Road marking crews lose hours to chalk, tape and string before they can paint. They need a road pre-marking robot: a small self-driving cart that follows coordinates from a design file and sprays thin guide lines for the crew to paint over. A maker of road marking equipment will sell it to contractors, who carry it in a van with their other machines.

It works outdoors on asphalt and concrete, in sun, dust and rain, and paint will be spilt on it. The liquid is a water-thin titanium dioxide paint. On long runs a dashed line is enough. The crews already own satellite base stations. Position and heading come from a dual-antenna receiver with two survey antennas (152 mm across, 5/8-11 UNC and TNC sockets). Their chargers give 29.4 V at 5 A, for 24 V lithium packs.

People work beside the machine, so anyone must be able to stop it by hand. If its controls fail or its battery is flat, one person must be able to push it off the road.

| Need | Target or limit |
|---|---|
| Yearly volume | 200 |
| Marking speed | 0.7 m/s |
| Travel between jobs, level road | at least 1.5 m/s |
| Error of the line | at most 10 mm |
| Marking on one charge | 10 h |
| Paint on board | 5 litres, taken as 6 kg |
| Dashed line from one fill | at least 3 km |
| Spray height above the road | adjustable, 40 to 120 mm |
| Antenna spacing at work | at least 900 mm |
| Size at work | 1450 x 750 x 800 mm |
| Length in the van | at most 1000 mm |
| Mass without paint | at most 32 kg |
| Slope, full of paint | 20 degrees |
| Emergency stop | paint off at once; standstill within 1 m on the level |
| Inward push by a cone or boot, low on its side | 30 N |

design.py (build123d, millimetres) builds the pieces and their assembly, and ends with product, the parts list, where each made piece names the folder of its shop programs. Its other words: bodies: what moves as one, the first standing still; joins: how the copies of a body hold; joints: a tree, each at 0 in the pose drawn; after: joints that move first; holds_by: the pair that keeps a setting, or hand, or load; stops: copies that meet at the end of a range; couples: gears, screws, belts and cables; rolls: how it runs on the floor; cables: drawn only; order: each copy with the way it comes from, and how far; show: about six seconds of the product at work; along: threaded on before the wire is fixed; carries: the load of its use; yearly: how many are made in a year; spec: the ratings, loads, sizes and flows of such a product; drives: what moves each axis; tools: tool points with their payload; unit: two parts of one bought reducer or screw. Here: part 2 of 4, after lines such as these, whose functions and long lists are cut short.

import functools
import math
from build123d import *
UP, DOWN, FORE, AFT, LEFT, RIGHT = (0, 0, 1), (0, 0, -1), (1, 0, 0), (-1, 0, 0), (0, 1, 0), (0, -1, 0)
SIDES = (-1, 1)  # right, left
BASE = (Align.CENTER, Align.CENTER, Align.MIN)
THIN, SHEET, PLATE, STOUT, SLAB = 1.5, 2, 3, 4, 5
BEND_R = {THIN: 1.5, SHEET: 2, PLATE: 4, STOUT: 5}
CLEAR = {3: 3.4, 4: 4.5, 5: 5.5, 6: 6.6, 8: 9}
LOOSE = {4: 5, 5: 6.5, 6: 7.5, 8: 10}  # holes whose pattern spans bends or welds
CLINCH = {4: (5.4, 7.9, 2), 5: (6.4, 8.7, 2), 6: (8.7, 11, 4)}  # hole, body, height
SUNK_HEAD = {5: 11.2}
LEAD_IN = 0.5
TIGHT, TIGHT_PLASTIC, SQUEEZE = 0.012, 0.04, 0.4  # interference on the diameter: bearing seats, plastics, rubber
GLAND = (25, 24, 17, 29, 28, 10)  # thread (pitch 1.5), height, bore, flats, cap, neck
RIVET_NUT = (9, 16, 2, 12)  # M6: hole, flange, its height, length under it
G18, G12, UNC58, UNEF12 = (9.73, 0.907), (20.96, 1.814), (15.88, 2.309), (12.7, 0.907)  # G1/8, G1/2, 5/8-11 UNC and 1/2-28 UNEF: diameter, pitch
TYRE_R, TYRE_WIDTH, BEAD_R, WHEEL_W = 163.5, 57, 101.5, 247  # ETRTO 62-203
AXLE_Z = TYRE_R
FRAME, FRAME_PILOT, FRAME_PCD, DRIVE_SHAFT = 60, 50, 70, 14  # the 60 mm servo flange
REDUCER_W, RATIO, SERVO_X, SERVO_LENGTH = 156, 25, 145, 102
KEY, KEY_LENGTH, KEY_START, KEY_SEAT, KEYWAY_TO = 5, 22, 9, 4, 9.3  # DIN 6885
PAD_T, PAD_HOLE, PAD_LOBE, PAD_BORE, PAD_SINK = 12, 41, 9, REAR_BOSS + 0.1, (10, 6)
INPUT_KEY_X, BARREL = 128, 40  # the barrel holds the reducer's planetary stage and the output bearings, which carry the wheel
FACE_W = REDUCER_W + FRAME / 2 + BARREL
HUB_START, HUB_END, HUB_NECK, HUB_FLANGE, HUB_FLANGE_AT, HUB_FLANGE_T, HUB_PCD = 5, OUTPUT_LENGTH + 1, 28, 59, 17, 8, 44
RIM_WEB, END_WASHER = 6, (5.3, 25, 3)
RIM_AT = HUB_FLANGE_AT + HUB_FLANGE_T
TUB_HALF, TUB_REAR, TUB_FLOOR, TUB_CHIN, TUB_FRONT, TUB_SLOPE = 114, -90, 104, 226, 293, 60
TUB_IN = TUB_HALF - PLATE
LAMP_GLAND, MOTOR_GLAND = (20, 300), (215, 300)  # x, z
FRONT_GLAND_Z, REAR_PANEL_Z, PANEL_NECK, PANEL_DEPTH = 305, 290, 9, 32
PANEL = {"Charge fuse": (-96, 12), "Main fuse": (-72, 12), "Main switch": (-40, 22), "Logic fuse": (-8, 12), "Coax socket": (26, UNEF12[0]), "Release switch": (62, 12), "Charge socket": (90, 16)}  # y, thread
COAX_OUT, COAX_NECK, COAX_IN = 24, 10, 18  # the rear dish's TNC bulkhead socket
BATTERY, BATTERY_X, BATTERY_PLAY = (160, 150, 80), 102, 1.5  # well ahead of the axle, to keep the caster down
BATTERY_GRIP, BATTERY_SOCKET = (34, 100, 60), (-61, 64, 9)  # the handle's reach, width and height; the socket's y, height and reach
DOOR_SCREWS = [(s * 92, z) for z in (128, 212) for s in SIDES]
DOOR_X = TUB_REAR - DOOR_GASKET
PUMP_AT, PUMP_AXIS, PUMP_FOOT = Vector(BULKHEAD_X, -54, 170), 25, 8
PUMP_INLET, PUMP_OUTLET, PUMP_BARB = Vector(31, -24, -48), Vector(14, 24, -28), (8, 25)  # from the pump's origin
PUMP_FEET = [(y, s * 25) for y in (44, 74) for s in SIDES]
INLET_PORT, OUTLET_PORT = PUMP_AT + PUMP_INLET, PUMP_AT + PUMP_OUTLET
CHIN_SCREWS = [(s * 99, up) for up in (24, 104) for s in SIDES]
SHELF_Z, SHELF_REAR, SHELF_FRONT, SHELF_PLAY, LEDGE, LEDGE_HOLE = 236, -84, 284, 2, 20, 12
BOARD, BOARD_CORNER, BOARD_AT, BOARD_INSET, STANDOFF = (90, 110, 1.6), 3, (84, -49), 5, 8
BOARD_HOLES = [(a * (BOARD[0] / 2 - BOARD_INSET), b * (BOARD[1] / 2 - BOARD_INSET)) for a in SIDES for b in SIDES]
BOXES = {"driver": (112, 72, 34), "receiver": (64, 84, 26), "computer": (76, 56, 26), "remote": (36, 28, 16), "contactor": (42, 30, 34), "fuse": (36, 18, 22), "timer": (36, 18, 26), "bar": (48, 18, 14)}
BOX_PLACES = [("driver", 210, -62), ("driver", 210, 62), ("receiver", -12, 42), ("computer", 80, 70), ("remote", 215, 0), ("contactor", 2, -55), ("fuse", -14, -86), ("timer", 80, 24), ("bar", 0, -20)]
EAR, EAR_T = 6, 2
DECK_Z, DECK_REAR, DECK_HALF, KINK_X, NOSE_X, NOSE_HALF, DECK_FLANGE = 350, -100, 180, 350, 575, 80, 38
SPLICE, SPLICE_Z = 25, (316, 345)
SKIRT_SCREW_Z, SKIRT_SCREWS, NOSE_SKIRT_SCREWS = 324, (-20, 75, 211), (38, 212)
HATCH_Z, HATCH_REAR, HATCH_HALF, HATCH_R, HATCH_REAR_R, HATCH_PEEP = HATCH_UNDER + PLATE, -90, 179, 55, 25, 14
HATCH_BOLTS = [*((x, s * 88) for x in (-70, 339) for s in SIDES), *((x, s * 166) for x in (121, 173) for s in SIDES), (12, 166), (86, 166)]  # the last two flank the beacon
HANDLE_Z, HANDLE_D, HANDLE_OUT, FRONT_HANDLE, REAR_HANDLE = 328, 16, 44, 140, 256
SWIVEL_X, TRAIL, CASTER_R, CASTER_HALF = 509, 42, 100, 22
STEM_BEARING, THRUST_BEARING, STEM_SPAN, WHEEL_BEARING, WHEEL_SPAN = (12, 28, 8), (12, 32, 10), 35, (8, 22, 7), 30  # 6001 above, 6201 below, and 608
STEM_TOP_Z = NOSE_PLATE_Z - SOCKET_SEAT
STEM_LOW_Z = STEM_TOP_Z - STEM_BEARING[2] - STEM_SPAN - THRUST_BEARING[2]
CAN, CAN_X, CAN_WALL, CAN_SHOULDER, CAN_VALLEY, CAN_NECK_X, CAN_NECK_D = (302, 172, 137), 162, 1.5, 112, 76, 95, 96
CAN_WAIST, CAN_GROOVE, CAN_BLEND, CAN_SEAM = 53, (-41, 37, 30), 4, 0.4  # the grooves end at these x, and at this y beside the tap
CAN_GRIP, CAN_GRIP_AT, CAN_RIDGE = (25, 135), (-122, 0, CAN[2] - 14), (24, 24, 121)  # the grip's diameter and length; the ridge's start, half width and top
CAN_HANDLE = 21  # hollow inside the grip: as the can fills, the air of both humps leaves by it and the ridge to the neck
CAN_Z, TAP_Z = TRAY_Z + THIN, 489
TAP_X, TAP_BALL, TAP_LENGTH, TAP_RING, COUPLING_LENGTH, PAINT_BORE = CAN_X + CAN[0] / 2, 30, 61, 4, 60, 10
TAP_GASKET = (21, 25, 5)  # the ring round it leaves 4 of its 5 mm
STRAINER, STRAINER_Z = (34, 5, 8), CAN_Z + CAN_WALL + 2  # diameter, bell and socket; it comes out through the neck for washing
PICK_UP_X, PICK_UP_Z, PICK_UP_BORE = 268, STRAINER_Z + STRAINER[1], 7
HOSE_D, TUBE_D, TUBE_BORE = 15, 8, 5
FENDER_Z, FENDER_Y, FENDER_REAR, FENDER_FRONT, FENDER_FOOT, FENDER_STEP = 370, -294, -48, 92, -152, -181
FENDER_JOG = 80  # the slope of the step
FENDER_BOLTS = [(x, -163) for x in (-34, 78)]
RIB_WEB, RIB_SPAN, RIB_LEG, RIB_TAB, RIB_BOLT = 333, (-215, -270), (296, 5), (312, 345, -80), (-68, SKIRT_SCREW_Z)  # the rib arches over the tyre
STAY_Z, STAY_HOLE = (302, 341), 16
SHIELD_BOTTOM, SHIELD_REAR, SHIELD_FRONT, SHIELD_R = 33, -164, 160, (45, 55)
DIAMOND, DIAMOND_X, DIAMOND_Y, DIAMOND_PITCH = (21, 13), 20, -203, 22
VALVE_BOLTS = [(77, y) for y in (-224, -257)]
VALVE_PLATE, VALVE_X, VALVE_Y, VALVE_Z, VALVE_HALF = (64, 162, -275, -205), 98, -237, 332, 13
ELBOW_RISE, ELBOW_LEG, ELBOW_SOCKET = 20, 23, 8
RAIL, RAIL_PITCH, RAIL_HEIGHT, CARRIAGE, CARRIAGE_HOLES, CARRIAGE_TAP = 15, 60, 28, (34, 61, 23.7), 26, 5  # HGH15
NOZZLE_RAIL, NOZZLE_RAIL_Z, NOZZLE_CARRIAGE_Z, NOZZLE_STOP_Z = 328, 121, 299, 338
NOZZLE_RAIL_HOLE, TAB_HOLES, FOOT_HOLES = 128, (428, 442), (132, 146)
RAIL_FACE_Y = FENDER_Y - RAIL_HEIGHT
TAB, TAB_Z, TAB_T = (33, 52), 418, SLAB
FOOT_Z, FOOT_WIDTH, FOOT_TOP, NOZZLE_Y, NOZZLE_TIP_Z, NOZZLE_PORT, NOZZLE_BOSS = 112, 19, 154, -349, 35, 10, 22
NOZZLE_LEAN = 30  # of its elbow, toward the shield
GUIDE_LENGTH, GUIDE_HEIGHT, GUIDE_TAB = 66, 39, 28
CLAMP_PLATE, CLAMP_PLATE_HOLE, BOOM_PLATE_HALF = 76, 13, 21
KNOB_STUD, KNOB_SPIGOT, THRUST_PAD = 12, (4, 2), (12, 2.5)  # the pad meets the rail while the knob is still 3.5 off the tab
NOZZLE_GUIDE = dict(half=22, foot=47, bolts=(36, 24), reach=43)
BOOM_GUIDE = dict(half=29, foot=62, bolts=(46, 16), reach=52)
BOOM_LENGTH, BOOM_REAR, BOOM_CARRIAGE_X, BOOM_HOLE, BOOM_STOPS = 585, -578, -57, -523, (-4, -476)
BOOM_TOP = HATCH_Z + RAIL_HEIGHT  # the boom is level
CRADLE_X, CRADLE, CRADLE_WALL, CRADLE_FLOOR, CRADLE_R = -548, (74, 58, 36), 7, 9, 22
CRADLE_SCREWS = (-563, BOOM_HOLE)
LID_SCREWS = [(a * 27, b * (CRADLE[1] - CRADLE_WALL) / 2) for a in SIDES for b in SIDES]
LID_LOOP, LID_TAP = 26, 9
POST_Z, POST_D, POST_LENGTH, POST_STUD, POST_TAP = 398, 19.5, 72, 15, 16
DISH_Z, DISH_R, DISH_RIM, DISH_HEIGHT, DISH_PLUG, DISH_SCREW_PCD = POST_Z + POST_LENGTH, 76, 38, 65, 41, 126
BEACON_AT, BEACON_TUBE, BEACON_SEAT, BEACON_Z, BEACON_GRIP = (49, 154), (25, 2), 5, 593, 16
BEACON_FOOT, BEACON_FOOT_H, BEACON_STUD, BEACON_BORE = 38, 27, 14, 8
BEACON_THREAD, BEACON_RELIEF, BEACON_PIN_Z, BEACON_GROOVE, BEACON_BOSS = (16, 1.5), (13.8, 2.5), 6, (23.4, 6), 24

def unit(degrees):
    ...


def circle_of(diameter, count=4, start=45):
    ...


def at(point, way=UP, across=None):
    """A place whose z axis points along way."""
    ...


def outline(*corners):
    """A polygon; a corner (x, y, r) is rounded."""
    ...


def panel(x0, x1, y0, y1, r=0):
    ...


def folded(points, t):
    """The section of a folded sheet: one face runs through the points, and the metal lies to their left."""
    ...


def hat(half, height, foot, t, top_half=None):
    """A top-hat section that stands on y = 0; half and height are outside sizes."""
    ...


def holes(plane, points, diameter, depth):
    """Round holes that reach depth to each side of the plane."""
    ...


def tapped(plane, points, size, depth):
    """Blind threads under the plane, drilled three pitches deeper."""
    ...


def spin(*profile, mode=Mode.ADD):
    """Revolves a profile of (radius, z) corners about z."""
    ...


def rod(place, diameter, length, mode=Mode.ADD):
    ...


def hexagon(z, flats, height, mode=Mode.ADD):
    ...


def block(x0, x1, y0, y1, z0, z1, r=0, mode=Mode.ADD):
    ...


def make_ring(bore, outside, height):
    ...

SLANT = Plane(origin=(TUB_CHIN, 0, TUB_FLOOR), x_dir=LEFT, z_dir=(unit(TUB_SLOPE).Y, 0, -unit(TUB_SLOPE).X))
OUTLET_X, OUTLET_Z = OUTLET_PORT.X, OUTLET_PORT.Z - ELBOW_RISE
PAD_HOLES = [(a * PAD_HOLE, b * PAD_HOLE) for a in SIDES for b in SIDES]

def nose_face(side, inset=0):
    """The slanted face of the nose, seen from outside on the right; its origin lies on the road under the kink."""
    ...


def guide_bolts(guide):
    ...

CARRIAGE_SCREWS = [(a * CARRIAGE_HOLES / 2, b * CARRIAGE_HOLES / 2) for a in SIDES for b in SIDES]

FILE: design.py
def make_hub():
    """Keyed on the reducer's shaft; an end screw draws it onto the shoulder."""
    neck, bore, c = HUB_NECK / 2, DRIVE_SHAFT / 2 + 0.01, LEAD_IN
    with BuildPart() as piece:
        spin((bore + c, HUB_START), (neck - c, HUB_START), (neck, HUB_START + c), (neck, HUB_FLANGE_AT), (HUB_FLANGE / 2, HUB_FLANGE_AT), (HUB_FLANGE / 2, RIM_AT), (neck, RIM_AT),
             (neck, HUB_END - c), (neck - c, HUB_END), (bore, HUB_END), (bore, HUB_START + c))
        block(0, KEYWAY_TO, -KEY / 2, KEY / 2, HUB_START, HUB_END, mode=Mode.SUBTRACT)
        holes(Plane.XY.offset(RIM_AT), circle_of(HUB_PCD), 6, HUB_FLANGE_T)
    return piece.part


def make_plug(bore):
    r = (bore + SQUEEZE) / 2
    with BuildPart() as piece:
        spin((r - 2.5, -7), (r - 1, -7), (r, -5), (r, 0), (r + 2, 0), (r + 1, 1.5), (0, 1.5), (0, 0), (r - 2.5, 0))
    return piece.part


def make_drive_rim():
    web = FACE_W + RIM_AT - WHEEL_W
    with BuildPart() as piece:
        spin((HUB_NECK / 2 + 0.1, web), (36, web), (50, -7), (95, -9), (97, -21), (110, -21), (110, -18), (BEAD_R, -18), (BEAD_R, 18), (110, 18), (110, 21), (97, 21), (95, 10), (50, web + RIM_WEB + 3), (36, web + RIM_WEB), (HUB_NECK / 2 + 0.1, web + RIM_WEB))
        with BuildSketch():
            with PolarLocations(0, 5):
                add(outline((44, -14, 6), (90, -44, 8), (90, 44, 8), (44, 14, 6)))
            Circle(92, mode=Mode.INTERSECT)
        extrude(amount=20, both=True, mode=Mode.SUBTRACT)
        holes(Plane.XY, circle_of(HUB_PCD), CLEAR[6], 20)
    return piece.part


def make_drive_tyre():
    half, blocks, crown = TYRE_WIDTH / 2, 48, TYRE_R
    side = [(BEAD_R, 18), (110, 18), (127, half + 1.5, 22), (crown - 19, half - 1), (crown - 6.5, 18), (crown - 8.5, 16.5), (crown - 7.5, 15), (crown - 4.5, 15.5), (crown - 1, 6.5), (crown - 4, 6), (crown - 4, 4.5), (crown, 4.2)]
    with BuildPart() as piece:
        spin(*side, *((c[0], -c[1], *c[2:]) for c in side[::-1]))
        with BuildSketch(Plane.XZ):  # the air
            with Locations((crown - 33, 0)):
                Circle(half - 7)
        revolve(axis=Axis.Z, mode=Mode.SUBTRACT)
        for way in SIDES:  # tread blocks: notches in the shoulder and in the rib beside it
            for start, z, depth, root in ((way / 4, 17, half, crown - 21), (way / 4 + 0.5, 5.2, 10.6, crown - 6)):
                with BuildSketch(Plane.XY.offset(way * z)):
                    with PolarLocations(root + 10, blocks, start_angle=start * 360 / blocks):
                        Rectangle(20, 2.6)
                extrude(amount=way * depth, mode=Mode.SUBTRACT, clean=False)
    return piece.part


# ---- Fender, valve and the two slides

def diamonds():
    outer = [(DIAMOND_X + a * 47, DIAMOND_Y - k * DIAMOND_PITCH) for a in SIDES for k in range(4)]
    inner = [(DIAMOND_X + a * 31.5, DIAMOND_Y - (k + 0.5) * DIAMOND_PITCH) for a in (-1, 0, 1) for k in range(3)]
    return outer + inner


def make_fender():
    wall, top, knee = Plane.XZ.offset(-FENDER_Y), Plane.XY.offset(FENDER_Z), FENDER_Z - BEND_R[PLATE] - PLATE - 1
    jog = (FENDER_Z - DECK_Z - PLATE) / 2 / math.tan(math.radians(FENDER_JOG))
    with BuildPart() as piece:
        section = folded([(FENDER_FOOT, DECK_Z + PLATE), (FENDER_STEP + jog, DECK_Z + PLATE), (FENDER_STEP - jog, FENDER_Z), (FENDER_Y, FENDER_Z), (FENDER_Y, knee)], PLATE)
        extrude(Plane.YZ.offset(FENDER_REAR) * section, amount=FENDER_FRONT - FENDER_REAR)
        block(FENDER_REAR, FENDER_FRONT, 2 * FENDER_Y, FENDER_FOOT, 0, FENDER_Z, 8, Mode.INTERSECT)
        extrude(wall * outline((FENDER_REAR, knee), (SHIELD_REAR, SHIELD_BOTTOM, SHIELD_R[0]), (SHIELD_FRONT, SHIELD_BOTTOM, SHIELD_R[1]), (FENDER_FRONT, knee)), amount=-PLATE)
        with BuildSketch(top):
            with Locations(*diamonds()):
                add(outline((DIAMOND[0] / 2, 0, 0.8), (0, DIAMOND[1] / 2, 0.8), (-DIAMOND[0] / 2, 0, 0.8), (0, -DIAMOND[1] / 2, 0.8)))
        extrude(amount=4, both=True, mode=Mode.SUBTRACT)
        holes(top, VALVE_BOLTS, CLEAR[6], 4)
        holes(Plane.XY.offset(DECK_Z), FENDER_BOLTS, LOOSE[6], 4)
        holes(wall, [(x, NOZZLE_CARRIAGE_Z + z) for x, z in guide_bolts(NOZZLE_GUIDE)], CLINCH[6][0], 4)
        holes(wall, [(x, NOZZLE_CARRIAGE_Z + z) for x, z in CARRIAGE_SCREWS], CLEAR[4], 4)
    return piece.part


def make_fender_rib():
    """Welded under the fender's rear edge and on to the shield, with a tab that is bolted to the deck's flange."""
    top, shield, r = FENDER_Z - PLATE, FENDER_Y + PLATE, BEND_R[PLATE]
    (low, high, tip), root, front = RIB_TAB, -DECK_HALF - STOUT - BEND_R[STOUT] - 2, FENDER_REAR + STOUT
    with BuildPart() as piece:
        web = outline((root, low), (root, top), (shield + r, top), (shield, top - r), (shield, RIB_LEG[0]), (shield + RIB_LEG[1], RIB_LEG[0]),
                      (RIB_SPAN[1], RIB_WEB, 15), (RIB_SPAN[0], RIB_WEB, 15), (root - 8, low))
        extrude(Plane.YZ.offset(FENDER_REAR) * web, amount=STOUT)
        extrude(Plane.XY.offset(low) * folded([(front, root), (front, -DECK_HALF), (tip, -DECK_HALF)], STOUT), amount=high - low, dir=UP)
        holes(Plane.XZ.offset(DECK_HALF), [RIB_BOLT], LOOSE[6], 5)
    return piece.part


STAY_Y = SHEET + THIN - DECK_HALF


def make_fender_stay():
    """Carries the rib's thrust from the skirt on to the tub; its large hole passes the key for the rear handle's bolt."""
    front = FENDER_REAR + PLATE
    with BuildPart() as piece:
        extrude(Plane.XY.offset(STAY_Z[0]) * folded([(RIB_TAB[2], STAY_Y), (front, STAY_Y), (front, -TUB_HALF)], PLATE), amount=STAY_Z[1] - STAY_Z[0], dir=UP)
        holes(Plane.XZ.offset(-STAY_Y), [RIB_BOLT], CLINCH[6][0], 4)
        holes(Plane.YZ.offset(front), [(-REAR_HANDLE / 2, HANDLE_Z)], STAY_HOLE, 4)
    return piece.part


def make_valve_plate():
    with BuildPart() as piece:
        extrude(panel(*VALVE_PLATE, 8), amount=-PLATE)
        holes(Plane.XY, VALVE_BOLTS, CLEAR[6], 4)
    return piece.part


VALVE_SCREWS, VALVE_TAP = [(VALVE_Y, VALVE_Z + s * 7) for s in SIDES], 6.5


def make_valve_bracket():
    top = FENDER_Z - 2 * PLATE
    with BuildPart() as piece:
        section = folded([(VALVE_X, VALVE_Z - 13), (VALVE_X, top), (VALVE_PLATE[0], top)], PLATE)
        extrude(Plane.XZ.offset(-VALVE_BOLTS[0][1] - 10) * section, amount=VALVE_BOLTS[0][1] - VALVE_BOLTS[1][1] + 20)
        holes(Plane.XY.offset(top), VALVE_BOLTS, CLINCH[6][0], 4)
        holes(Plane.YZ.offset(VALVE_X), VALVE_SCREWS, CLEAR[4], 4)
    return piece.part


def make_guide(half, foot, bolts, reach):
    """The guard over a carriage, along y, with the tab that takes the clamp knob."""
    height = GUIDE_HEIGHT
    with BuildPart() as piece:
        extrude(Plane.XZ * hat(half, height, foot, PLATE), amount=GUIDE_LENGTH / 2, both=True)
        block(-foot, foot, -GUIDE_LENGTH / 2, GUIDE_LENGTH / 2, 0, height, 4, Mode.INTERSECT)
        with BuildSketch(Plane.XY.offset(height)):
            with Locations((0, reach / 2)):
                SlotCenterToCenter(reach, GUIDE_TAB, rotation=90)
        extrude(amount=-PLATE)
        holes(Plane.XY, guide_bolts(dict(bolts=bolts)), LOOSE[6], 4)
        holes(Plane.XY.offset(height), [(0, reach)], CLINCH[6][0], 4)
    return piece.part


def make_nozzle_guide():
    return make_guide(**NOZZLE_GUIDE)


def make_boom_guide():
    return make_guide(**BOOM_GUIDE)


def make_clamp_plate():
    """Doubles the nozzle guide's tab against the knob's thrust; the nut lies in its hole. Origin on the knob's axis."""
    with BuildPart() as piece:
        with BuildSketch():
            Circle(GUIDE_TAB / 2)
            Rectangle(GUIDE_TAB, CLAMP_PLATE, align=(Align.CENTER, Align.MAX))
            Circle(CLAMP_PLATE_HOLE / 2, mode=Mode.SUBTRACT)
        extrude(amount=STOUT)
    return piece.part


def make_boom_clamp_plate():
    """Doubles the boom guide's longer tab, and its wider top from bend to bend. Origin on the knob's axis."""
    shoulder = GUIDE_LENGTH / 2 - BOOM_GUIDE["reach"]
    right = [(GUIDE_TAB / 2, 0, 0), (GUIDE_TAB / 2, shoulder, SLAB / 2), (BOOM_PLATE_HALF, shoulder, 2), (BOOM_PLATE_HALF, -CLAMP_PLATE, 2)]
    with BuildPart() as piece:
        with BuildSketch():
            Circle(GUIDE_TAB / 2)
            add(outline(*right, *((-x, y, r) for x, y, r in right[::-1])))
            Circle(CLAMP_PLATE_HOLE / 2, mode=Mode.SUBTRACT)
        extrude(amount=SLAB)
    return piece.part


def rail_section(play=0.0):
    """Size 15 rail, its flat side up at y = 0."""
    half = [(7.5 + play, play), (7.5 + play, -4 - play), (5.5 + play, -6 - play), (5.5 + play, -9 + play), (7.5 + play, -11 + play), (7.5 + play, -13.5 - play), (6 + play, -RAIL - play)]
    return outline(*half, *((-x, y) for x, y in half[::-1]))


def make_rail(start, end, plain, threads):
    """Along y; the fixing holes are counterbored from the running side."""
    with BuildPart() as piece:
        extrude(Plane.XZ.offset(-end) * rail_section(), amount=end - start)
        holes(Plane.XY, [(0, y) for y in plain], CLEAR[4], RAIL)
        holes(Plane.XY.offset(-RAIL), [(0, y) for y in plain if y not in CRADLE_SCREWS], 7.5, 5.3)
        holes(Plane.XY, [(0, y) for y in threads], 4, RAIL)
    return piece.part


NOZZLE_RAIL_THREADS = [z - NOZZLE_CARRIAGE_Z for z in (*FOOT_HOLES, NOZZLE_STOP_Z)]
BOOM_THREADS = [BOOM_CARRIAGE_X - x for x in BOOM_STOPS]


def make_nozzle_rail():
    plain = [*(NOZZLE_RAIL_HOLE + k * RAIL_PITCH for k in range(1, 5)), *TAB_HOLES]
    return make_rail(NOZZLE_RAIL_Z - NOZZLE_CARRIAGE_Z, NOZZLE_RAIL_Z + NOZZLE_RAIL - NOZZLE_CARRIAGE_Z, [z - NOZZLE_CARRIAGE_Z for z in plain], NOZZLE_RAIL_THREADS)


def make_boom_rail():
    plain = [CRADLE_SCREWS[0], *(BOOM_HOLE + k * RAIL_PITCH for k in range(9))]
    return make_rail(BOOM_CARRIAGE_X - BOOM_REAR - BOOM_LENGTH, BOOM_CARRIAGE_X - BOOM_REAR, [BOOM_CARRIAGE_X - x for x in plain], BOOM_THREADS)


def make_carriage():
    with BuildPart() as piece:
        block(-CARRIAGE[0] / 2, CARRIAGE[0] / 2, -20, 20, 0, CARRIAGE[2])
        block(0.5 - CARRIAGE[0] / 2, CARRIAGE[0] / 2 - 0.5, -CARRIAGE[1] / 2, CARRIAGE[1] / 2, 0.5, CARRIAGE[2], 2)
        extrude(Plane.XZ * Pos(0, RAIL_HEIGHT) * rail_section(0.04), amount=CARRIAGE[1], both=True, mode=Mode.SUBTRACT)
        holes(Plane.XY, CARRIAGE_SCREWS, 4, CARRIAGE_TAP)
    return piece.part


def make_knob():
    """Origin at the end of its M6 thread."""
    with BuildPart() as piece:
        for z, long, wide in ((KNOB_STUD, 9, 8.9), (KNOB_STUD + 12, 14, 8.7), (KNOB_STUD + 30, 20, 8)):
            with BuildSketch(Plane.XY.offset(z)):
                Ellipse(long, wide)
        loft()
        fillet(piece.edges().sort_by(Axis.Z)[-1], 2)
        rod(at((0, 0, 0)), 6, KNOB_STUD + 1)
        rod(at((0, 0, 0), DOWN), *KNOB_SPIGOT)
    return piece.part


def make_thrust_pad():
    with BuildPart() as piece:
        rod(at((0, 0, 0), DOWN), *THRUST_PAD)
        rod(at((0, 0, 0), DOWN), KNOB_SPIGOT[0] - 2 * TIGHT, THRUST_PAD[1], Mode.SUBTRACT)
    return piece.part


def make_rail_tab():
    with BuildPart() as piece:
        extrude(outline((-TAB[0] / 2, 0, 2), (TAB[0] / 2, 0, 2), (TAB[0] / 2, TAB[1], 16), (-TAB[0] / 2, TAB[1], 16)), amount=TAB_T)
        holes(Plane.XY, [(0, z - TAB_Z) for z in TAB_HOLES], 4, TAB_T)
    return piece.part


def make_nozzle_bracket():
    """Origin under the foot, on the nozzle's axis."""
    back, half = RAIL_FACE_Y + RAIL + STOUT - NOZZLE_Y, FOOT_WIDTH / 2
    with BuildPart() as piece:
        extrude(Plane.YZ * folded([(-half, 0), (back, 0), (back, FOOT_TOP - FOOT_Z)], STOUT), amount=half, both=True)
        extrude(outline((-half, -half, 9), (half, -half, 9), (half, back), (-half, back)), amount=FOOT_TOP, mode=Mode.INTERSECT)
        holes(Plane.XY, [(0, 0)], CLEAR[5], 5)
        holes(Plane.XZ.offset(-back), [(0, z - FOOT_Z) for z in FOOT_HOLES], CLEAR[4], 5)
    return piece.part


CRADLE_Z = BOOM_TOP - RAIL - CRADLE_FLOOR


def cradle_sections():
    half, inner, top = CRADLE[1] / 2, CRADLE[1] / 2 - CRADLE_WALL, CRADLE[2]
    return [(-half, top, 0), (-half, 0, CRADLE_R), (half, 0, CRADLE_R), (half, top, 0), (inner, top, 0), (inner, CRADLE_FLOOR, 13), (-inner, CRADLE_FLOOR, 13), (-inner, top, 0)]


def make_cradle():
    with BuildPart() as piece:
        extrude(Plane.YZ * outline(*cradle_sections()), amount=CRADLE[0] / 2, both=True)
        holes(Plane.XY, [(x - CRADLE_X, 0) for x in CRADLE_SCREWS], 4, CRADLE_FLOOR)
        tapped(Plane.XY.offset(CRADLE[2]), LID_SCREWS, 3, LID_TAP)
    return piece.part


def make_cradle_lid():
    x, y = CRADLE[0] / 2, CRADLE[1] / 2
    with BuildPart() as piece:
        extrude(outline((-x - LID_LOOP, -y, 12), (x, -y, 2), (x, y, 2), (-x - LID_LOOP, y, 12)), amount=PLATE)
        block(6 - x - LID_LOOP, -x - 1, 6 - y, y - 6, 0, PLATE, 6, Mode.SUBTRACT)
        holes(Plane.XY, LID_SCREWS, CLEAR[3], 4)
        holes(Plane.XY, [(0, 0)], CLEAR[8], 4)
    return piece.part


# ---- Beacon

def make_beacon_foot():
    r, seat, bore, c = BEACON_FOOT / 2, BEACON_TUBE[0] / 2 + 0.1, BEACON_BORE / 2, LEAD_IN
    stud, neck, run = BEACON_THREAD[0] / 2, BEACON_RELIEF[0] / 2, BEACON_RELIEF[1]
    with BuildPart() as piece:  # M16 x 1.5 through the hatch
        spin((bore, -BEACON_STUD), (stud - 1, -BEACON_STUD), (stud, 1 - BEACON_STUD), (stud, -run), (neck, -run), (neck, 0), (r, 0), (r, BEACON_FOOT_H - 1), (r - 1, BEACON_FOOT_H),
             (seat + c, BEACON_FOOT_H), (seat, BEACON_FOOT_H - c), (seat, BEACON_SEAT), (bore, BEACON_SEAT))
        rod(at((0, 0, BEACON_GRIP), LEFT), 5, r, Mode.SUBTRACT)
    return piece.part


BEACON_POST = BEACON_Z + BEACON_GRIP - HATCH_Z - BEACON_SEAT
POST_PIN_Z = BEACON_POST - BEACON_GRIP + BEACON_PIN_Z


def make_beacon_post():
    with BuildPart() as piece:
        add(make_ring(BEACON_TUBE[0] - 2 * BEACON_TUBE[1], BEACON_TUBE[0], BEACON_POST))
        add(Pos(0, 0, POST_PIN_Z - BEACON_GROOVE[1] / 2) * make_ring(BEACON_GROOVE[0], BEACON_FOOT, BEACON_GROOVE[1]), mode=Mode.SUBTRACT)  # the beacon's set screw bears in this groove
    return piece.part


def make_beacon_base():
    with BuildPart() as piece:
        spin((12.6, 0), (17, 0, 1.5), (17, 12), (32, 18, 2), (33, 40), (30.5 + TIGHT_PLASTIC / 2, 40), (30.5 + TIGHT_PLASTIC / 2, 46), (28, 46), (28, 40), (0, 40), (0, 28), (6, 28), (6, BEACON_GRIP), (12.6, BEACON_GRIP))
        rod(at((0, BEACON_BOSS, BEACON_PIN_Z), RIGHT), 10, 10)  # boss for the set screw
        rod(at((0, 0, BEACON_PIN_Z), LEFT), 5, BEACON_BOSS, Mode.SUBTRACT)
        rod(at((0, 0, 40)), 22, 36)  # the lamp tower
    return piece.part


def make_beacon_lens():
    with BuildPart() as piece:
        spin((30.5, 40), (33.5, 40), (33.5, 52, 0.8), (32.3, 52), (31.5, 103, 30), (0, 103), (0, 101), (29.6, 101, 28), (30.5, 52))
    return piece.part


# ---- Antennas and handles

def make_dish_base():
    with BuildPart() as piece:
        spin((UNC58[0] / 2, 0), (17, 0, 2), (29, 17, 8), (DISH_R - 6, DISH_RIM - 6, 5), (DISH_R, DISH_RIM - 3), (DISH_R, DISH_RIM), (0, DISH_RIM), (0, POST_STUD + 3), (UNC58[0] / 2, POST_STUD + 3))
        block(22, DISH_PLUG + 10, -11, 11, 16, 30, 8)
        for x, y in circle_of(DISH_SCREW_PCD, 6, 30):  # the dome's screws, each in its pocket
            rod(at((x, y, DISH_RIM - 3), DOWN), 7, 12, Mode.SUBTRACT)
            rod(at((x, y, DISH_RIM - 3), DOWN), 5.5, 2)
    return piece.part


def make_dish_dome():
    with BuildPart() as piece:
        with BuildSketch(Plane.XZ):
            with BuildLine():
                Polyline((0, DISH_HEIGHT), (0, DISH_RIM), (DISH_R, DISH_RIM))
                Spline((DISH_R, DISH_RIM), (DISH_R - 5, DISH_RIM + 8), (45, DISH_HEIGHT - 8), (0, DISH_HEIGHT), tangents=((0, 1), (-1, 0)), tangent_scalars=(0.8, 1))
            make_face()
        revolve(axis=Axis.Z)
    return piece.part


def make_dish_socket():
    with BuildPart() as piece:  # TNC socket with the cable's plug nut on it
        spin((0, 16), (5.5, 16), (5.5, 14), (7, 14), (7, 4), (0, 4))
    return piece.part


def make_dish_boot():
    with BuildPart() as piece:
        spin((0, 4), (5.5, 4), (5, -8), (3, -20), (0, -20))
    return piece.part


def make_whip(height, coils, sleeve=None):
    with BuildPart() as piece:
        spin((0, 0), (16, 0), (16, 6, 2), (6, 12, 9), (3.5, 30), (2, 46), (0.9, 47), (0.9, height - 11), (2, height - 10), (2, height, 1.2), (0, height))
        for start, turns, r in coils:
            for k in range(turns):
                spin((0.5, start + 3 * k), (r, start + 3 * k), (r, start + 3 * k + 1.5), (0.5, start + 3 * k + 1.5))
        if sleeve:
            rod(at((0, 0, sleeve[0])), 4.5, sleeve[1])
    return piece.part


def make_near_whip():
    return make_whip(229, [(74, 4, 4.5), (159, 4, 4.5)])


def make_far_whip():
    return make_whip(228, [(86, 8, 4)], (169, 27))


def make_tall_whip():
    return make_whip(264, [(170, 6, 6)])


def make_handle(span):
    """A pull handle that stands on z = 0, with M6 threads span apart along x."""
    with BuildPart() as piece:
        with BuildLine(Plane.XZ):
            FilletPolyline((-span / 2, 0), (-span / 2, HANDLE_OUT), (span / 2, HANDLE_OUT), (span / 2, 0), radius=14)
        with BuildSketch():
            with Locations((-span / 2, 0)):
                Circle(HANDLE_D / 2)
        sweep()
        holes(Plane.XY, [(s * span / 2, 0) for s in SIDES], 6, 14)
    return piece.part


# ---- Paint system

@functools.cache
def can_body(wall):
    """The can's outside, or with wall the room in it; origin in the middle of its bottom."""
    x, y, top = CAN[0] / 2 - wall, CAN[1] / 2 - wall, CAN[2] - wall
    with BuildPart() as piece:
        extrude(Plane.YZ * outline((-y, wall, 19 - wall), (y, wall, 19 - wall), (y, CAN_SHOULDER + 6 - wall / 2, 24 - wall), (48, top, 40 - wall), (-48, top, 40 - wall), (-y, CAN_SHOULDER + 6 - wall / 2, 24 - wall)), amount=x, both=True)
        fillet(piece.faces().sort_by(Axis.X)[0].edges() + piece.faces().sort_by(Axis.X)[-1].edges(), 18 - wall)
        valley = outline((-114 - wall, top + 9), (-94 - wall, CAN_VALLEY - wall, 12 + wall), (-8 + wall, CAN_VALLEY - wall, 12 + wall), (11 + wall, top + 9))
        step = outline((25 - wall, top + 9), (43 - wall, CAN_SHOULDER - wall, 10 + wall), (x + 20, CAN_SHOULDER - wall), (x + 20, top + 9))
        for cut in (valley, step):
            extrude(Plane.XZ * cut, amount=CAN[1], both=True, mode=Mode.SUBTRACT)
            fillet([edge for edge in piece.edges(Select.LAST) if abs(edge.center().Y) > 40 and edge.center().X < x - 20], CAN_BLEND - wall)
        rod(at((CAN_NECK_X, 0, CAN_SHOULDER - 10)), CAN_NECK_D - 2 * wall, 40 + wall)
        rod(at(CAN_GRIP_AT, FORE), CAN_HANDLE - 2 * wall, CAN_GRIP[1])
        start, half, crest = CAN_RIDGE
        extrude(Plane.YZ.offset(start) * panel(wall - half, half - wall, CAN_SHOULDER - 10, crest - wall, 8 - wall), amount=CAN_NECK_X - start)
        (rear, front, end), gx, gy = CAN_GROOVE, CAN[0] / 2 + 2, CAN[1] / 2 + 2
        for way in ([(rear, -gy), (-gx, -gy), (-gx, gy), (rear, gy)], *([(front, s * gy), (gx, s * gy), (gx, s * end)] for s in SIDES)):  # the stiffening grooves run round the corners
            with BuildLine(Plane.XY.offset(CAN_WAIST)) as path:
                FilletPolyline(*way, radius=20)
            with BuildSketch(Plane.YZ.offset(way[0][0])):
                with Locations((way[0][1], CAN_WAIST)):
                    Circle(5 + wall)
            sweep(path=path.wire(), mode=Mode.SUBTRACT)
        for side in SIDES:
            with BuildSketch(Plane.XZ.offset(side * CAN[1] / 2)):
                with Locations((-5, 36)):
                    RectangleRounded(56 + 2 * wall, 38 + 2 * wall, 4 + wall)
            extrude(amount=3 + wall, both=True, mode=Mode.SUBTRACT)
    return piece.part


def make_can():
    outlet = at((CAN[0] / 2, 0, TAP_Z - CAN_Z), AFT)
    with BuildPart() as piece:
        add(can_body(0))
        for side in SIDES:  # the mould's parting seam down each end
            block(side * CAN[0] / 2 - CAN_SEAM, side * CAN[0] / 2 + CAN_SEAM, -CAN_SEAM, CAN_SEAM, TAP_Z - CAN_Z + 23, CAN_SHOULDER - 4)
        add(can_body(CAN_WALL), mode=Mode.SUBTRACT)
        rod(outlet, 30, 13)
        rod(outlet, G12[0], 13, Mode.SUBTRACT)
    return piece.part


def make_can_grip():
    with BuildPart() as piece:
        rod(at(CAN_GRIP_AT, FORE), *CAN_GRIP)
        add(can_body(0), mode=Mode.SUBTRACT)
    return piece.part


CAP_TOP, VENT_X = CAN_SHOULDER + 33, 28


def make_can_cap():
    r = CAN_NECK_D / 2
    with BuildPart() as piece:  # its thread is left out
        spin((0, -23), (r + 3.5, -23), (r + 3.5, 0), (r - 8, 2.5), (0, 2.5))
        with BuildSketch():
            with PolarLocations(r + 4, 8, start_angle=10):
                RectangleRounded(9, 19, 3)
        extrude(amount=-5)
        rod(at((0, 0, -3), DOWN), CAN_NECK_D + 0.4, 20, Mode.SUBTRACT)
        spin((r - 9, 2), (r - 7, 2), (r - 7, 3.3, 0.8), (r - 9, 3.3, 0.8))  # raised ring
        rod(at((VENT_X, 0, 2.5)), 26, 2, Mode.SUBTRACT)
        rod(at((VENT_X, 0, 2.5), DOWN), 8, 6, Mode.SUBTRACT)
    return piece.part


def make_vent_plug():
    with BuildPart() as piece:
        spin((1, -5), (4, -5), (4, 0), (13, 0), (13, 2), (11.5, 3), (14, 4), (14, 9, 1), (1, 9))
        with Locations((0, 0, 6)):
            with PolarLocations(14, 24):
                Box(1.2, 1.4, 4, mode=Mode.SUBTRACT)  # knurl
    return piece.part


def make_tap_flange():
    with BuildPart() as piece:
        spin((TAP_GASKET[1] / 2 + 1.1, 0), (22, 0), (22, TAP_RING, 3), (TAP_GASKET[1] / 2 + 1.1, TAP_RING))
    return piece.part


def make_tap_body():
    """Along z from the can's wall, the spindle toward +x; the spigot is the garden-hose standard."""
    end = TAP_LENGTH
    with BuildPart() as piece:
        spin((PAINT_BORE / 2, -12), (G12[0] / 2, -12), (G12[0] / 2, TAP_RING), (15, TAP_RING), (15, 9), (13.5, 11), (13.5, end - 4), (14.5, end - 4), (14.5, end), (8, end), (8, end + 8), (7.4, end + 8), (7.4, end + 11), (8, end + 11), (8, end + 19), (7, end + 21), (PAINT_BORE / 2, end + 21))
        hexagon(41, 27.4, 19)
        rod(at((0, 0, 41)), PAINT_BORE, 19, Mode.SUBTRACT)
        rod(at((8, 0, TAP_BALL), FORE), 20, 12)
        block(20, 23, -7, 0, TAP_BALL, TAP_BALL + 7)  # the lever's stop
        with Locations((0, 0, TAP_BALL)):
            Sphere(9.53, mode=Mode.SUBTRACT)
        rod(at((0, 0, TAP_BALL), FORE), 7.06, 24, Mode.SUBTRACT)
    return piece.part


def make_tap_lever():
    """Ball, spindle and lever, upright and shut."""
    with BuildPart() as piece:
        Sphere(9.5)
        holes(Plane.XZ, [(0, 0)], PAINT_BORE, 10)
        rod(at((0, 0, 7)), 7, 17)
        block(-7, 0, -7, 7, 20.3, 24)  # the lug that meets the stop
        rod(at((0, 0, 23.3)), 24, 18)
        extrude(Plane.YZ * outline((-28, 33), (-10, 29), (10, 29), (28, 33), (28, 43, 2), (10, 40), (-10, 40), (-28, 43, 2)), amount=8.5, both=True)
        spin((0, 40), (9.5, 40), (9.5, 44, 2), (0, 45))
    return piece.part


def make_coupling_body():
    jaws = (HOSE_D - SQUEEZE) / 2  # its nut draws them onto the hose
    with BuildPart() as piece:
        spin((8.05, 0), (14, 0), (14, 38), (14.5, 38), (14.5, 44), (12, 44), (12, COUPLING_LENGTH - 2), (jaws, COUPLING_LENGTH - 2), (jaws, 48), (PAINT_BORE / 2, 48), (PAINT_BORE / 2, 21.5), (8.05, 21.5), (8.05, 11), (7.6, 10.8), (7.6, 9.5), (8.05, 8.2))
        spin((12, 45), (15, 45), (17, 49), (17, COUPLING_LENGTH - 5), (13, COUPLING_LENGTH), (HOSE_D / 2, COUPLING_LENGTH), (HOSE_D / 2, COUPLING_LENGTH - 2), (12, COUPLING_LENGTH - 2))
        with PolarLocations(20, 6):
            with Locations((0, 0, 56)):
                Cylinder(5, 20, mode=Mode.SUBTRACT)
    return piece.part


def make_coupling_sleeve():
    with BuildPart() as piece:
        spin((14, 4), (17, 4, 1.5), (16, 18, 40), (18.5, 38, 1.5), (14, 38))
        for side in SIDES:
            with Locations((side * 40, 0, 19)):
                Sphere(25, mode=Mode.SUBTRACT)
    return piece.part


def make_hose(points, outside, bore):
    """Runs along the straights between the points and rounds each corner as widely as it can."""
    p = [Vector(v) - Vector(points[0]) for v in points]
    with BuildPart() as piece:
        with BuildLine() as way:
            end = p[0]
            for a, b, c in zip(p, p[1:], p[2:]):
                reach, before, after = 0.48 * min((b - a).length, (c - b).length), (b - a).normalized(), (c - b).normalized()
                Line(end, b - before * reach)
                end = b + after * reach
                TangentArc(b - before * reach, end, tangent=before)
            Line(end, p[-1])
        start = Plane(origin=p[0], z_dir=p[1] - p[0])
        rims = [[Wire.make_circle(d / 2, plane) for d in (outside, bore)] for plane in (start, Plane(origin=p[-1], z_dir=p[-1] - p[-2]))]
        walls = [face for rim in rims[0] for face in Shell.sweep(rim, way.wire()).faces()]
        add(Solid(Shell(walls + [Face(outer, [inner]) for outer, inner in rims])), clean=False)
    return piece.part


COUPLING_X, BARB = TAP_X + TAP_LENGTH, INLET_PORT + (PUMP_BARB[0], 0, 0)
FEED_HOSE = [(COUPLING_X + 48, 0, TAP_Z), (460, 0, TAP_Z), (487, 33, 469), (524, 26, 456), (541, -30, 430), (514, -67, 402), (471, -94, 372), (435, -101, 326),
             (392, -99, 236), (350, -86, 164), (282, BARB.Y, BARB.Z), tuple(BARB)]
PICK_UP = [(TAP_X - 4, 0, TAP_Z), (PICK_UP_X, 0, TAP_Z), (PICK_UP_X, 0, PICK_UP_Z)]
INLET_WAY = Vector(1, 0, -1).normalized()
INLET = Vector(VALVE_X + 10, VALVE_Y + VALVE_HALF + ELBOW_RISE, VALVE_Z)
PRESSURE_TUBE = [(OUTLET_X, OUTLET_PORT.Y - ELBOW_SOCKET, OUTLET_Z), (OUTLET_X, -156, OUTLET_Z), (172, -196, 116), (141, -201, 134), (138, -201, 207),
                 tuple(INLET + INLET_WAY * 44), tuple(INLET + INLET_WAY * ELBOW_SOCKET)]


def make_can_buffer():
    with BuildPart() as piece:
        spin((0, -6), (5, -6), (6, 0), (0, 0))
    return piece.part

def make_pump():
    """Origin on the bulkhead, behind the head; the motor lies toward +y."""
    with BuildPart() as piece:
        rod(at((PUMP_AXIS, -33, 0), LEFT), 44, 66)
        rod(at((PUMP_AXIS, 33, 0), LEFT), 37, 71)
        rod(at((PUMP_AXIS, 0, 20)), 16, 10)  # cap of the bypass valve
        extrude(Plane.YZ.offset(3) * panel(36, 82, -32, 32, 6), amount=PUMP_FOOT - 3)
        for y, z in PUMP_FEET:
            rod(at((0, y, z), FORE), 12, 3)
        holes(Plane.YZ, PUMP_FEET, CLEAR[4], PUMP_FOOT)
        rod(at(PUMP_OUTLET), 17, 22)
        block(PUMP_INLET.X - 7, PUMP_INLET.X + PUMP_BARB[0], PUMP_INLET.Y - 7, PUMP_INLET.Y + 7, PUMP_INLET.Z - 7, -15, 2)
        rod(at(PUMP_INLET, FORE), PAINT_BORE + SQUEEZE, PUMP_BARB[1])
        rod(at((PUMP_AXIS, -29, 0), LEFT), 32, 58, Mode.SUBTRACT)
        rod(at(PUMP_INLET - (4, 0, 0), FORE), 7, PUMP_BARB[1] + 4, Mode.SUBTRACT)
        rod(at(PUMP_INLET), 6, -PUMP_INLET.Z, Mode.SUBTRACT)
        rod(at(PUMP_OUTLET), TUBE_BORE, -PUMP_OUTLET.Z, Mode.SUBTRACT)
        rod(at(PUMP_OUTLET), G18[0], 8, Mode.SUBTRACT)
    return piece.part


def make_strainer():
    """A bell that is pushed on the pick-up tube; the gauze across its mouth is left out."""
    r, (bell, socket), bore = STRAINER[0] / 2, STRAINER[1:], PAINT_BORE / 2
    with BuildPart() as piece:
        spin((r - 1.5, 0), (r, 0), (r, bell, 2), (bore + 2, bell), (bore + 2, bell + socket), (bore, bell + socket), (bore, bell), (PICK_UP_BORE / 2, bell), (PICK_UP_BORE / 2, bell - 1.5), (r - 1.5, bell - 1.5))
    return piece.part


def make_hose_clip():
    bore = HOSE_D - SQUEEZE
    with BuildPart() as piece:
        rod(at((0, 0, 0)), bore + 1.2, 7)
        for side in SIDES:  # the ears, which fingers press together to free it
            block(side * 3.5 - 0.4, side * 3.5 + 0.4, 5, bore / 2 + 6, 0, 7)
        rod(at((0, 0, 0)), bore, 7, Mode.SUBTRACT)
    return piece.part


def make_elbow_stud():
    with BuildPart() as piece:
        hexagon(0, 14, 7)
        rod(at((0, 0, -7)), G18[0], 7)
        rod(at((0, 0, 7)), 9 + TIGHT_PLASTIC, 5)
        holes(Plane.XY, [(0, 0)], TUBE_BORE, 12)
    return piece.part


def make_elbow_body():
    with BuildPart() as piece:
        rod(at((0, 0, 7)), 13, ELBOW_RISE - 7)
        with Locations((0, 0, ELBOW_RISE)):
            Sphere(6.8)
        rod(at((0, 0, ELBOW_RISE), FORE), 12.6, ELBOW_SOCKET)
        rod(at((ELBOW_SOCKET, 0, ELBOW_RISE), FORE), 15, ELBOW_LEG - ELBOW_SOCKET - 3)
        rod(at((0, 0, 7)), TUBE_BORE, ELBOW_RISE - 4, Mode.SUBTRACT)
        rod(at((0, 0, ELBOW_RISE), FORE), TUBE_BORE - 0.4, ELBOW_LEG, Mode.SUBTRACT)
        rod(at((ELBOW_SOCKET, 0, ELBOW_RISE), FORE), TUBE_D, ELBOW_LEG, Mode.SUBTRACT)
        rod(at((ELBOW_LEG - 8, 0, ELBOW_RISE), FORE), 11, 5, Mode.SUBTRACT)
        rod(at((0, 0, 7)), 9, 5, Mode.SUBTRACT)
    return piece.part


def make_elbow_collet():
    with BuildPart() as piece:
        rod(at((ELBOW_LEG - 3, 0, ELBOW_RISE), FORE), 14.4, 3)
        rod(at((ELBOW_LEG - 8, 0, ELBOW_RISE), FORE), 11 + TIGHT_PLASTIC, 5)
        rod(at((0, 0, ELBOW_RISE), FORE), TUBE_D, ELBOW_LEG, Mode.SUBTRACT)
    return piece.part


def make_valve_body():
    """Its base at x = 0, the ports along y, the armature tube along +x."""
    with BuildPart() as piece:
        block(0, 20, -VALVE_HALF, VALVE_HALF, -11, 11)
        rod(at((20, 0, 0), FORE), 9, 41)
        with BuildSketch(Plane.YZ.offset(54)):
            RegularPolygon(8, 6)
        extrude(amount=4)
        holes(Plane.XZ, [(10, 0)], 3, VALVE_HALF)
        for side in SIDES:
            holes(Plane.XZ.offset(side * VALVE_HALF), [(10, 0)], G18[0], 8)
        holes(Plane.YZ, [(0, z - VALVE_Z) for _, z in VALVE_SCREWS], 4, VALVE_TAP)
    return piece.part


def make_valve_coil():
    with BuildPart() as piece:
        extrude(Plane.YZ.offset(20) * panel(-14, 14, -14, 22, 3), amount=34)
        holes(Plane.YZ, [(0, 0)], 9, 60)
    return piece.part


def make_nozzle_holder():
    with BuildPart() as piece:
        block(-9, 9, -8, 8, -20, 0, 1.5)
        hexagon(-38, 14, 18)
        rod(at((0, 0, 0)), 5, 11)
        rod(at((0, 0, -38)), G18[0], 8, Mode.SUBTRACT)
        rod(at((0, 0, -NOZZLE_PORT), FORE), 15, NOZZLE_BOSS)
        rod(at((0, 0, -38)), TUBE_BORE, 31, Mode.SUBTRACT)
        rod(at((0, 0, -NOZZLE_PORT), FORE), TUBE_BORE - 0.4, NOZZLE_BOSS, Mode.SUBTRACT)
        rod(at((NOZZLE_BOSS, 0, -NOZZLE_PORT), AFT), G18[0], 8, Mode.SUBTRACT)
    return piece.part


def make_nozzle():
    tip = NOZZLE_TIP_Z - FOOT_Z + 38
    with BuildPart() as piece:
        hexagon(-27, 15, 18)
        spin((0, 7), (G18[0] / 2, 7), (G18[0] / 2, 0), (6, 0), (6, -4), (8, -5), (8, -9), (6, -9), (6, -27), (5.5, tip + 4), (3, tip), (0, tip))
        spin((0, 7), (2.5, 7), (2.5, tip + 4), (0.25, tip + 1), (0.25, tip), (0, tip), mode=Mode.SUBTRACT)
    return piece.part


# ---- Electric units

def make_battery():
    rear, (reach, width, z), (socket_y, socket_z, socket) = -BATTERY[0] / 2, BATTERY_GRIP, BATTERY_SOCKET
    with BuildPart() as piece:
        block(rear, -rear, -BATTERY[1] / 2, BATTERY[1] / 2, 0, BATTERY[2], 6)
        fillet(piece.faces().sort_by(Axis.Z)[-1].edges(), 3)
        block(rear - reach, rear + 12, -width / 2, width / 2, z, z + 12, 10)  # handle
        block(rear - reach + 9, rear, 9 - width / 2, width / 2 - 9, z, z + 12, 4, Mode.SUBTRACT)
        block(rear - socket, rear + 3, socket_y - 7, socket_y + 7, socket_z - 10, socket_z + 10, 2)  # keyed socket
    return piece.part


def socket_places(kind, count):
    length = BOXES[kind][0]
    return [((k + 0.5) * length / count - length / 2, 0) for k in range(count)]


SOCKETS, SOCKET_H = {"driver": 4, "receiver": 3, "computer": 3, "remote": 2, "contactor": 3, "fuse": 2, "timer": 1, "bar": 4}, 6


def make_box(kind):
    """A cased unit with a fixing ear at each end and a row of keyed sockets on top."""
    length, width, height = BOXES[kind]
    with BuildPart() as piece:
        block(-length / 2, length / 2, -width / 2, width / 2, 0, height, 2)
        block(-length / 2 - 2 * EAR, length / 2 + 2 * EAR, -8, 8, 0, EAR_T, 4)
        holes(Plane.XY, [(a * (length / 2 + EAR), 0) for a in SIDES], CLEAR[4], EAR_T)
        for x, y in socket_places(kind, SOCKETS[kind]):
            extrude(Plane.XY.offset(height) * Pos(x, y) * outline((-5, -8), (5, -8), (5, 5), (2, 8), (-5, 8)), amount=SOCKET_H)
        if kind == "driver":  # cooling fins
            with Locations(*((0, s * y, height) for s in SIDES for y in (15, 21, 27, 33))):
                Box(length - 8, 2, 5, align=BASE)
    return piece.part


def make_panel_part(thread, head, length):
    """A socket with a threaded neck; the panel's outer face is z = 0."""
    with BuildPart() as piece:
        spin((0, -length), (thread / 2 - 1.5, -length), (thread / 2 - 1.5, -13), (thread / 2, -13), (thread / 2, 0), (head / 2, 0), (head / 2, 3, 1), (thread / 2 - 2, 3), (thread / 2 - 2, 7, 1), (0, 7))
    return piece.part


def make_coax_socket():
    """TNC bulkhead socket with the boom cable's plug on it; the panel's outer face is z = 0."""
    neck = UNEF12[0] / 2
    with BuildPart() as piece:
        spin((0, -COAX_IN), (3, -COAX_IN), (3, -COAX_NECK), (neck, -COAX_NECK), (neck, 0), (5.5, 0), (5.5, 6), (7, 6), (7, 16), (3, 17), (3, COAX_OUT), (0, COAX_OUT))
        hexagon(0, 17, 3)
    return piece.part


def make_panel_unit(name, body, knob):
    """A switch or breaker that goes in from behind the panel, whose outer face is z = 0; knob: its diameter and length."""
    with BuildPart() as piece:
        block(-body[0] / 2, body[0] / 2, -body[1] / 2, body[1] / 2, -SHEET - PANEL_DEPTH, -SHEET, 2)
        r, top = PANEL[name][1] / 2, PANEL_NECK + knob[1]
        spin((0, -SHEET), (r, -SHEET), (r, PANEL_NECK), (knob[0] / 2, PANEL_NECK), (knob[0] / 2, top, 2), (0, top))
    return piece.part


def make_lead_connector():
    """A mated pair of bullet connectors, along z about its middle."""
    with BuildPart() as piece:
        spin((1, -13), (2.2, -13), (2.2, -7), (3, -6), (3, 3), (2.4, 3), (2.4, 5), (3, 5), (3, 8), (2.2, 9), (2.2, 13), (1, 13))
    return piece.part


def make_stop_button():
    with BuildPart() as piece:
        spin((0, -38), (9.5, -38), (9.5, -14), (11, -14), (11, 0), (14.5, 0), (14.5, 9, 1), (9, 9), (9, 18), (20, 18), (20, 29, 6), (0, 31))
    return piece.part


def make_ring_nut(thread):
    with BuildPart() as piece:
        hexagon(0, thread + 4, 4)
        holes(Plane.XY, [(0, 0)], thread, 4)
    return piece.part


def make_grommet(wall, hole, bore):
    bore, neck, lip = bore / 2, hole / 2, 0.6 * hole
    with BuildPart() as piece:
        spin((bore, 2), (lip, 2), (lip, 0), (neck, 0), (neck, -wall), (lip, -wall), (lip, -wall - 2), (bore, -wall - 2))
    return piece.part


def make_gland():
    # plugs pass the bore, and the slit insert is then closed round their cables; the insert is left out
    size, height, bore, flats, cap, neck = GLAND
    with BuildPart() as piece:
        spin((0, -neck), (size / 2, -neck), (size / 2, 5.5), (cap / 2, 5.5), (cap / 2, height - 5), (cap / 2 - 2, height), (0, height))
        hexagon(0, flats, 3.5)
        holes(Plane.XY, [(0, 0)], bore, height)
    return piece.part


# ---- Standard parts

def make_screw(kind, d, length):
    head, height, key = {"cap": {3: (5.5, 3, 2.5), 4: (7, 4, 3), 5: (8.5, 5, 4), 6: (10, 6, 5), 8: (13, 8, 6)}, "button": {3: (5.7, 1.65, 2), 4: (7.6, 2.2, 2.5), 5: (9.5, 2.75, 3), 6: (10.5, 3.3, 4), 8: (14, 4.4, 5)},
                         "pan": {5: (9.5, 3.7, 0)}, "hex": {6: (10, 4, 0), 8: (13, 5.3, 0)}, "sunk": {5: (SUNK_HEAD[5], 0, 3)}, "set": {5: (5, 0, 2.5)}}[kind][d]
    r, tip = head / 2, [(0, -length), (d / 2 - 0.5, -length), (d / 2, 0.5 - length)]
    crown = {"cap": [(d / 2, 0), (r, 0), (r, height - 0.4), (r - 0.4, height)], "button": [(d / 2, 0), (r, 0), (r, 0.15 * height), (0.8 * r, 0.6 * height), (0.45 * r, height)],
             "pan": [(d / 2, 0), (r, 0), (r, 0.45 * height), (0.6 * r, height)], "hex": [(d / 2, 0), (d / 2, height)], "sunk": [(d / 2, d / 2 - r), (r, 0)], "set": [(d / 2, 0)]}[kind]
    with BuildPart() as piece:
        spin(*tip, *crown, (0, height))
        if kind == "hex":
            hexagon(0, head, height)
        if kind == "pan":
            with Locations((0, 0, height)):
                Box(5, 1, 4, mode=Mode.SUBTRACT)
                Box(1, 5, 4, mode=Mode.SUBTRACT)
        if key:
            hexagon(height, key, -0.4 * d if kind != "cap" else -0.55 * d, Mode.SUBTRACT)
    return piece.part


def make_nut(d, flats, height, collar=0):
    with BuildPart() as piece:
        hexagon(0, flats, height)
        spin((0, 0), (flats / 2, 0), (flats * 0.6, flats * 0.08), (flats * 0.6, height), (0, height), mode=Mode.INTERSECT)
        if collar:
            spin((0, height), (flats * 0.47, height), (flats * 0.4, height + collar), (0, height + collar))
        holes(Plane.XY, [(0, 0)], d, height + collar)
    return piece.part


def make_clinch_nut(d):
    shank, body, height = CLINCH[d]
    with BuildPart() as piece:
        spin((d / 2, -0.9), (shank / 2, -0.9), (shank / 2, 0), (body / 2, 0), (body / 2, height), (d / 2, height))
    return piece.part


def make_rivet_nut():
    """M6, as set in the deck, whose top is z = 0."""
    r, flange_r, height, length = RIVET_NUT[0] / 2, RIVET_NUT[1] / 2, *RIVET_NUT[2:]
    with BuildPart() as piece:
        spin((3, -length), (r, -length), (r, -SHEET - 1.5), (r + 1.5, -SHEET - 1.5, 0.7), (r + 1.5, -SHEET), (r, -SHEET), (r, 0), (flange_r, 0), (flange_r, height), (3.5, height), (3.5, -SHEET - 2), (3, -SHEET - 2))
    return piece.part


def make_bearing_ring(bearing, inner):
    # balls and seals are left out
    bore, outside, width = bearing
    split = bore + 0.32 * (outside - bore)
    return make_ring(bore, split, width) if inner else make_ring(split + 0.5, outside, width)


def make_circlip(bore, outside, thickness):
    with BuildPart() as piece:
        add(make_ring(bore, outside, thickness))
        block(0, outside, -2, 2, 0, thickness, mode=Mode.SUBTRACT)
    return piece.part


# ---- Places

def lifted(places, height):
    return [p * Pos(0, 0, height) for p in places]


def pattern(places, points, z=0, flip=False):
    return [p * Location((x, y, z), (180 * flip, 0, 0)) for p in places for x, y in points]


def level(z, points, way=UP):
    return [at((x, y, z), way) for x, y in points]


def beneath(places, depth):
    """On the far side of a wall, facing the other way."""
    return [p * Location((0, 0, -depth), (180, 0, 0)) for p in places]


AXLES = [at((0, 0, AXLE_Z), (0, s, 0)) for s in SIDES]
REDUCERS, FACES = lifted(AXLES, REDUCER_W), lifted(AXLES, FACE_W)
INPUTS = [at(p.position) for p in REDUCERS]
SERVOS, ROTORS = ([p * Pos(SERVO_X, 0, 0) for p in places] for places in (REDUCERS, INPUTS))
KEYS = pattern(FACES, [(KEY_SEAT, 0)], KEY_START + KEY_LENGTH / 2) + [p * at((INPUT_KEY_X, 0, -KEY_SEAT), FORE, DOWN) for p in INPUTS]
STEM_TOP, STEM_LOW = at((SWIVEL_X, 0, STEM_TOP_Z - STEM_BEARING[2])), at((SWIVEL_X, 0, STEM_LOW_Z))
CASTER_AXLE = at((SWIVEL_X + TRAIL, 0, CASTER_R), RIGHT)
WHEEL_BEARINGS = [at((SWIVEL_X + TRAIL, s * WHEEL_SPAN / 2, CASTER_R), (0, s, 0)) for s in SIDES]
SLIDES = [at((0, FENDER_Y, NOZZLE_CARRIAGE_Z), RIGHT), at((BOOM_CARRIAGE_X, 0, HATCH_Z), UP, LEFT)]
GUIDE_BOLTS = pattern(SLIDES[:1], guide_bolts(NOZZLE_GUIDE), PLATE) + pattern(SLIDES[1:], guide_bolts(BOOM_GUIDE), PLATE)
TABS = [slide * Pos(0, guide["reach"], GUIDE_HEIGHT) for slide, guide in zip(SLIDES, (NOZZLE_GUIDE, BOOM_GUIDE))]
KNOB_NUTS = beneath(TABS, PLATE)
KNOBS = [tab * Location((0, 0, RAIL_HEIGHT + THRUST_PAD[1] - GUIDE_HEIGHT), (0, 0, turn)) for tab, turn in zip(TABS, (0, 90))]
CARRIAGE_WASHERS = pattern(SLIDES[:1], CARRIAGE_SCREWS, -PLATE, True) + pattern(SLIDES[1:], CARRIAGE_SCREWS, -PLATE - SHEET, True)
POSTS = level(POST_Z, [(SWIVEL_X, 0), (CRADLE_X, 0)])
DISHES = lifted(POSTS, POST_LENGTH)
PAD_SCREWS = pattern(AXLES, PAD_HOLES, TUB_HALF + PAD_T)
LEDGES = [Location((0, s * TUB_IN, SHELF_Z - SHEET), (turn, 0, 0)) for s, turn in ((-1, 0), (1, -90))]
PUMP_SCREWS = [at(PUMP_AT + (PUMP_FOOT, y, z), FORE) for y, z in PUMP_FEET]
RIB_WASHER = at((RIB_BOLT[0], -DECK_HALF - STOUT, RIB_BOLT[1]), RIGHT)
DOOR_SCREW_PLACES = [at((DOOR_X - SHEET, y, z), AFT) for y, z in DOOR_SCREWS]
CHIN_SCREW_PLACES = pattern([Location(SLANT)], CHIN_SCREWS, THIN)
SKIRT_SCREW_PLACES = [place for s in SIDES for place in (*(at((x, s * DECK_HALF, SKIRT_SCREW_Z), (0, s, 0)) for x in SKIRT_SCREWS),
                                                         *(at(nose_face(s).from_local_coords((along, SKIRT_SCREW_Z, 0)), tuple(nose_face(s).z_dir * -s)) for along in NOSE_SKIRT_SCREWS))]
HANDLES = [at((NOSE_X, 0, HANDLE_Z), FORE), at((DECK_REAR, 0, HANDLE_Z), AFT)]
HANDLE_WASHERS = [p for handle, span in zip(HANDLES, (FRONT_HANDLE, REAR_HANDLE)) for p in pattern([handle], [(s * span / 2, 0) for s in SIDES], -SHEET - PLATE, True)]
HATCH_WASHERS = level(HATCH_Z, HATCH_BOLTS) + level(DECK_Z + PLATE, FENDER_BOLTS)
TAP = at((TAP_X, 0, TAP_Z), FORE, UP)
NOZZLE_WAY = Vector(0, unit(NOZZLE_LEAN).Y, unit(NOZZLE_LEAN).X)
ELBOWS = [at(OUTLET_PORT, DOWN, RIGHT), at((VALVE_X + 10, VALVE_Y + VALVE_HALF, VALVE_Z), LEFT, tuple(INLET_WAY)),
          at((VALVE_X + 10, VALVE_Y - VALVE_HALF, VALVE_Z), RIGHT, DOWN), at((NOZZLE_BOSS, NOZZLE_Y, FOOT_Z - NOZZLE_PORT), FORE, tuple(NOZZLE_WAY))]
ON_PANEL = {name: at((TUB_REAR, y, REAR_PANEL_Z), AFT) for name, (y, _) in PANEL.items()}
FUSES = ("Main fuse", "Charge fuse", "Logic fuse")
CONNECTORS = [Vector(201, -195, 193), Vector(222, -192, 204)]  # in the valve's two leads
SIDE_GLANDS = [at((x, s * TUB_HALF, z), (0, s, 0)) for s, (x, z) in ((-1, MOTOR_GLAND), (1, MOTOR_GLAND), (1, LAMP_GLAND))]
FRONT_GLAND = at((TUB_FRONT, 0, FRONT_GLAND_Z), FORE)
SPLICES = [at(nose_face(s, SHEET).origin + (0, 0, sum(SPLICE_Z) / 2), (0, 0, -s)) for s in SIDES]
BOARD_POSTS = [(BOARD_AT[0] + x, BOARD_AT[1] + y) for x, y in BOARD_HOLES]
BOARD_Z = SHELF_Z - SHEET + STANDOFF


def boxes(kind):
    return [at((x, y, SHELF_Z)) for name, x, y in BOX_PLACES if name == kind]


def hosted(host, places):
    return [(host, p) for p in places]
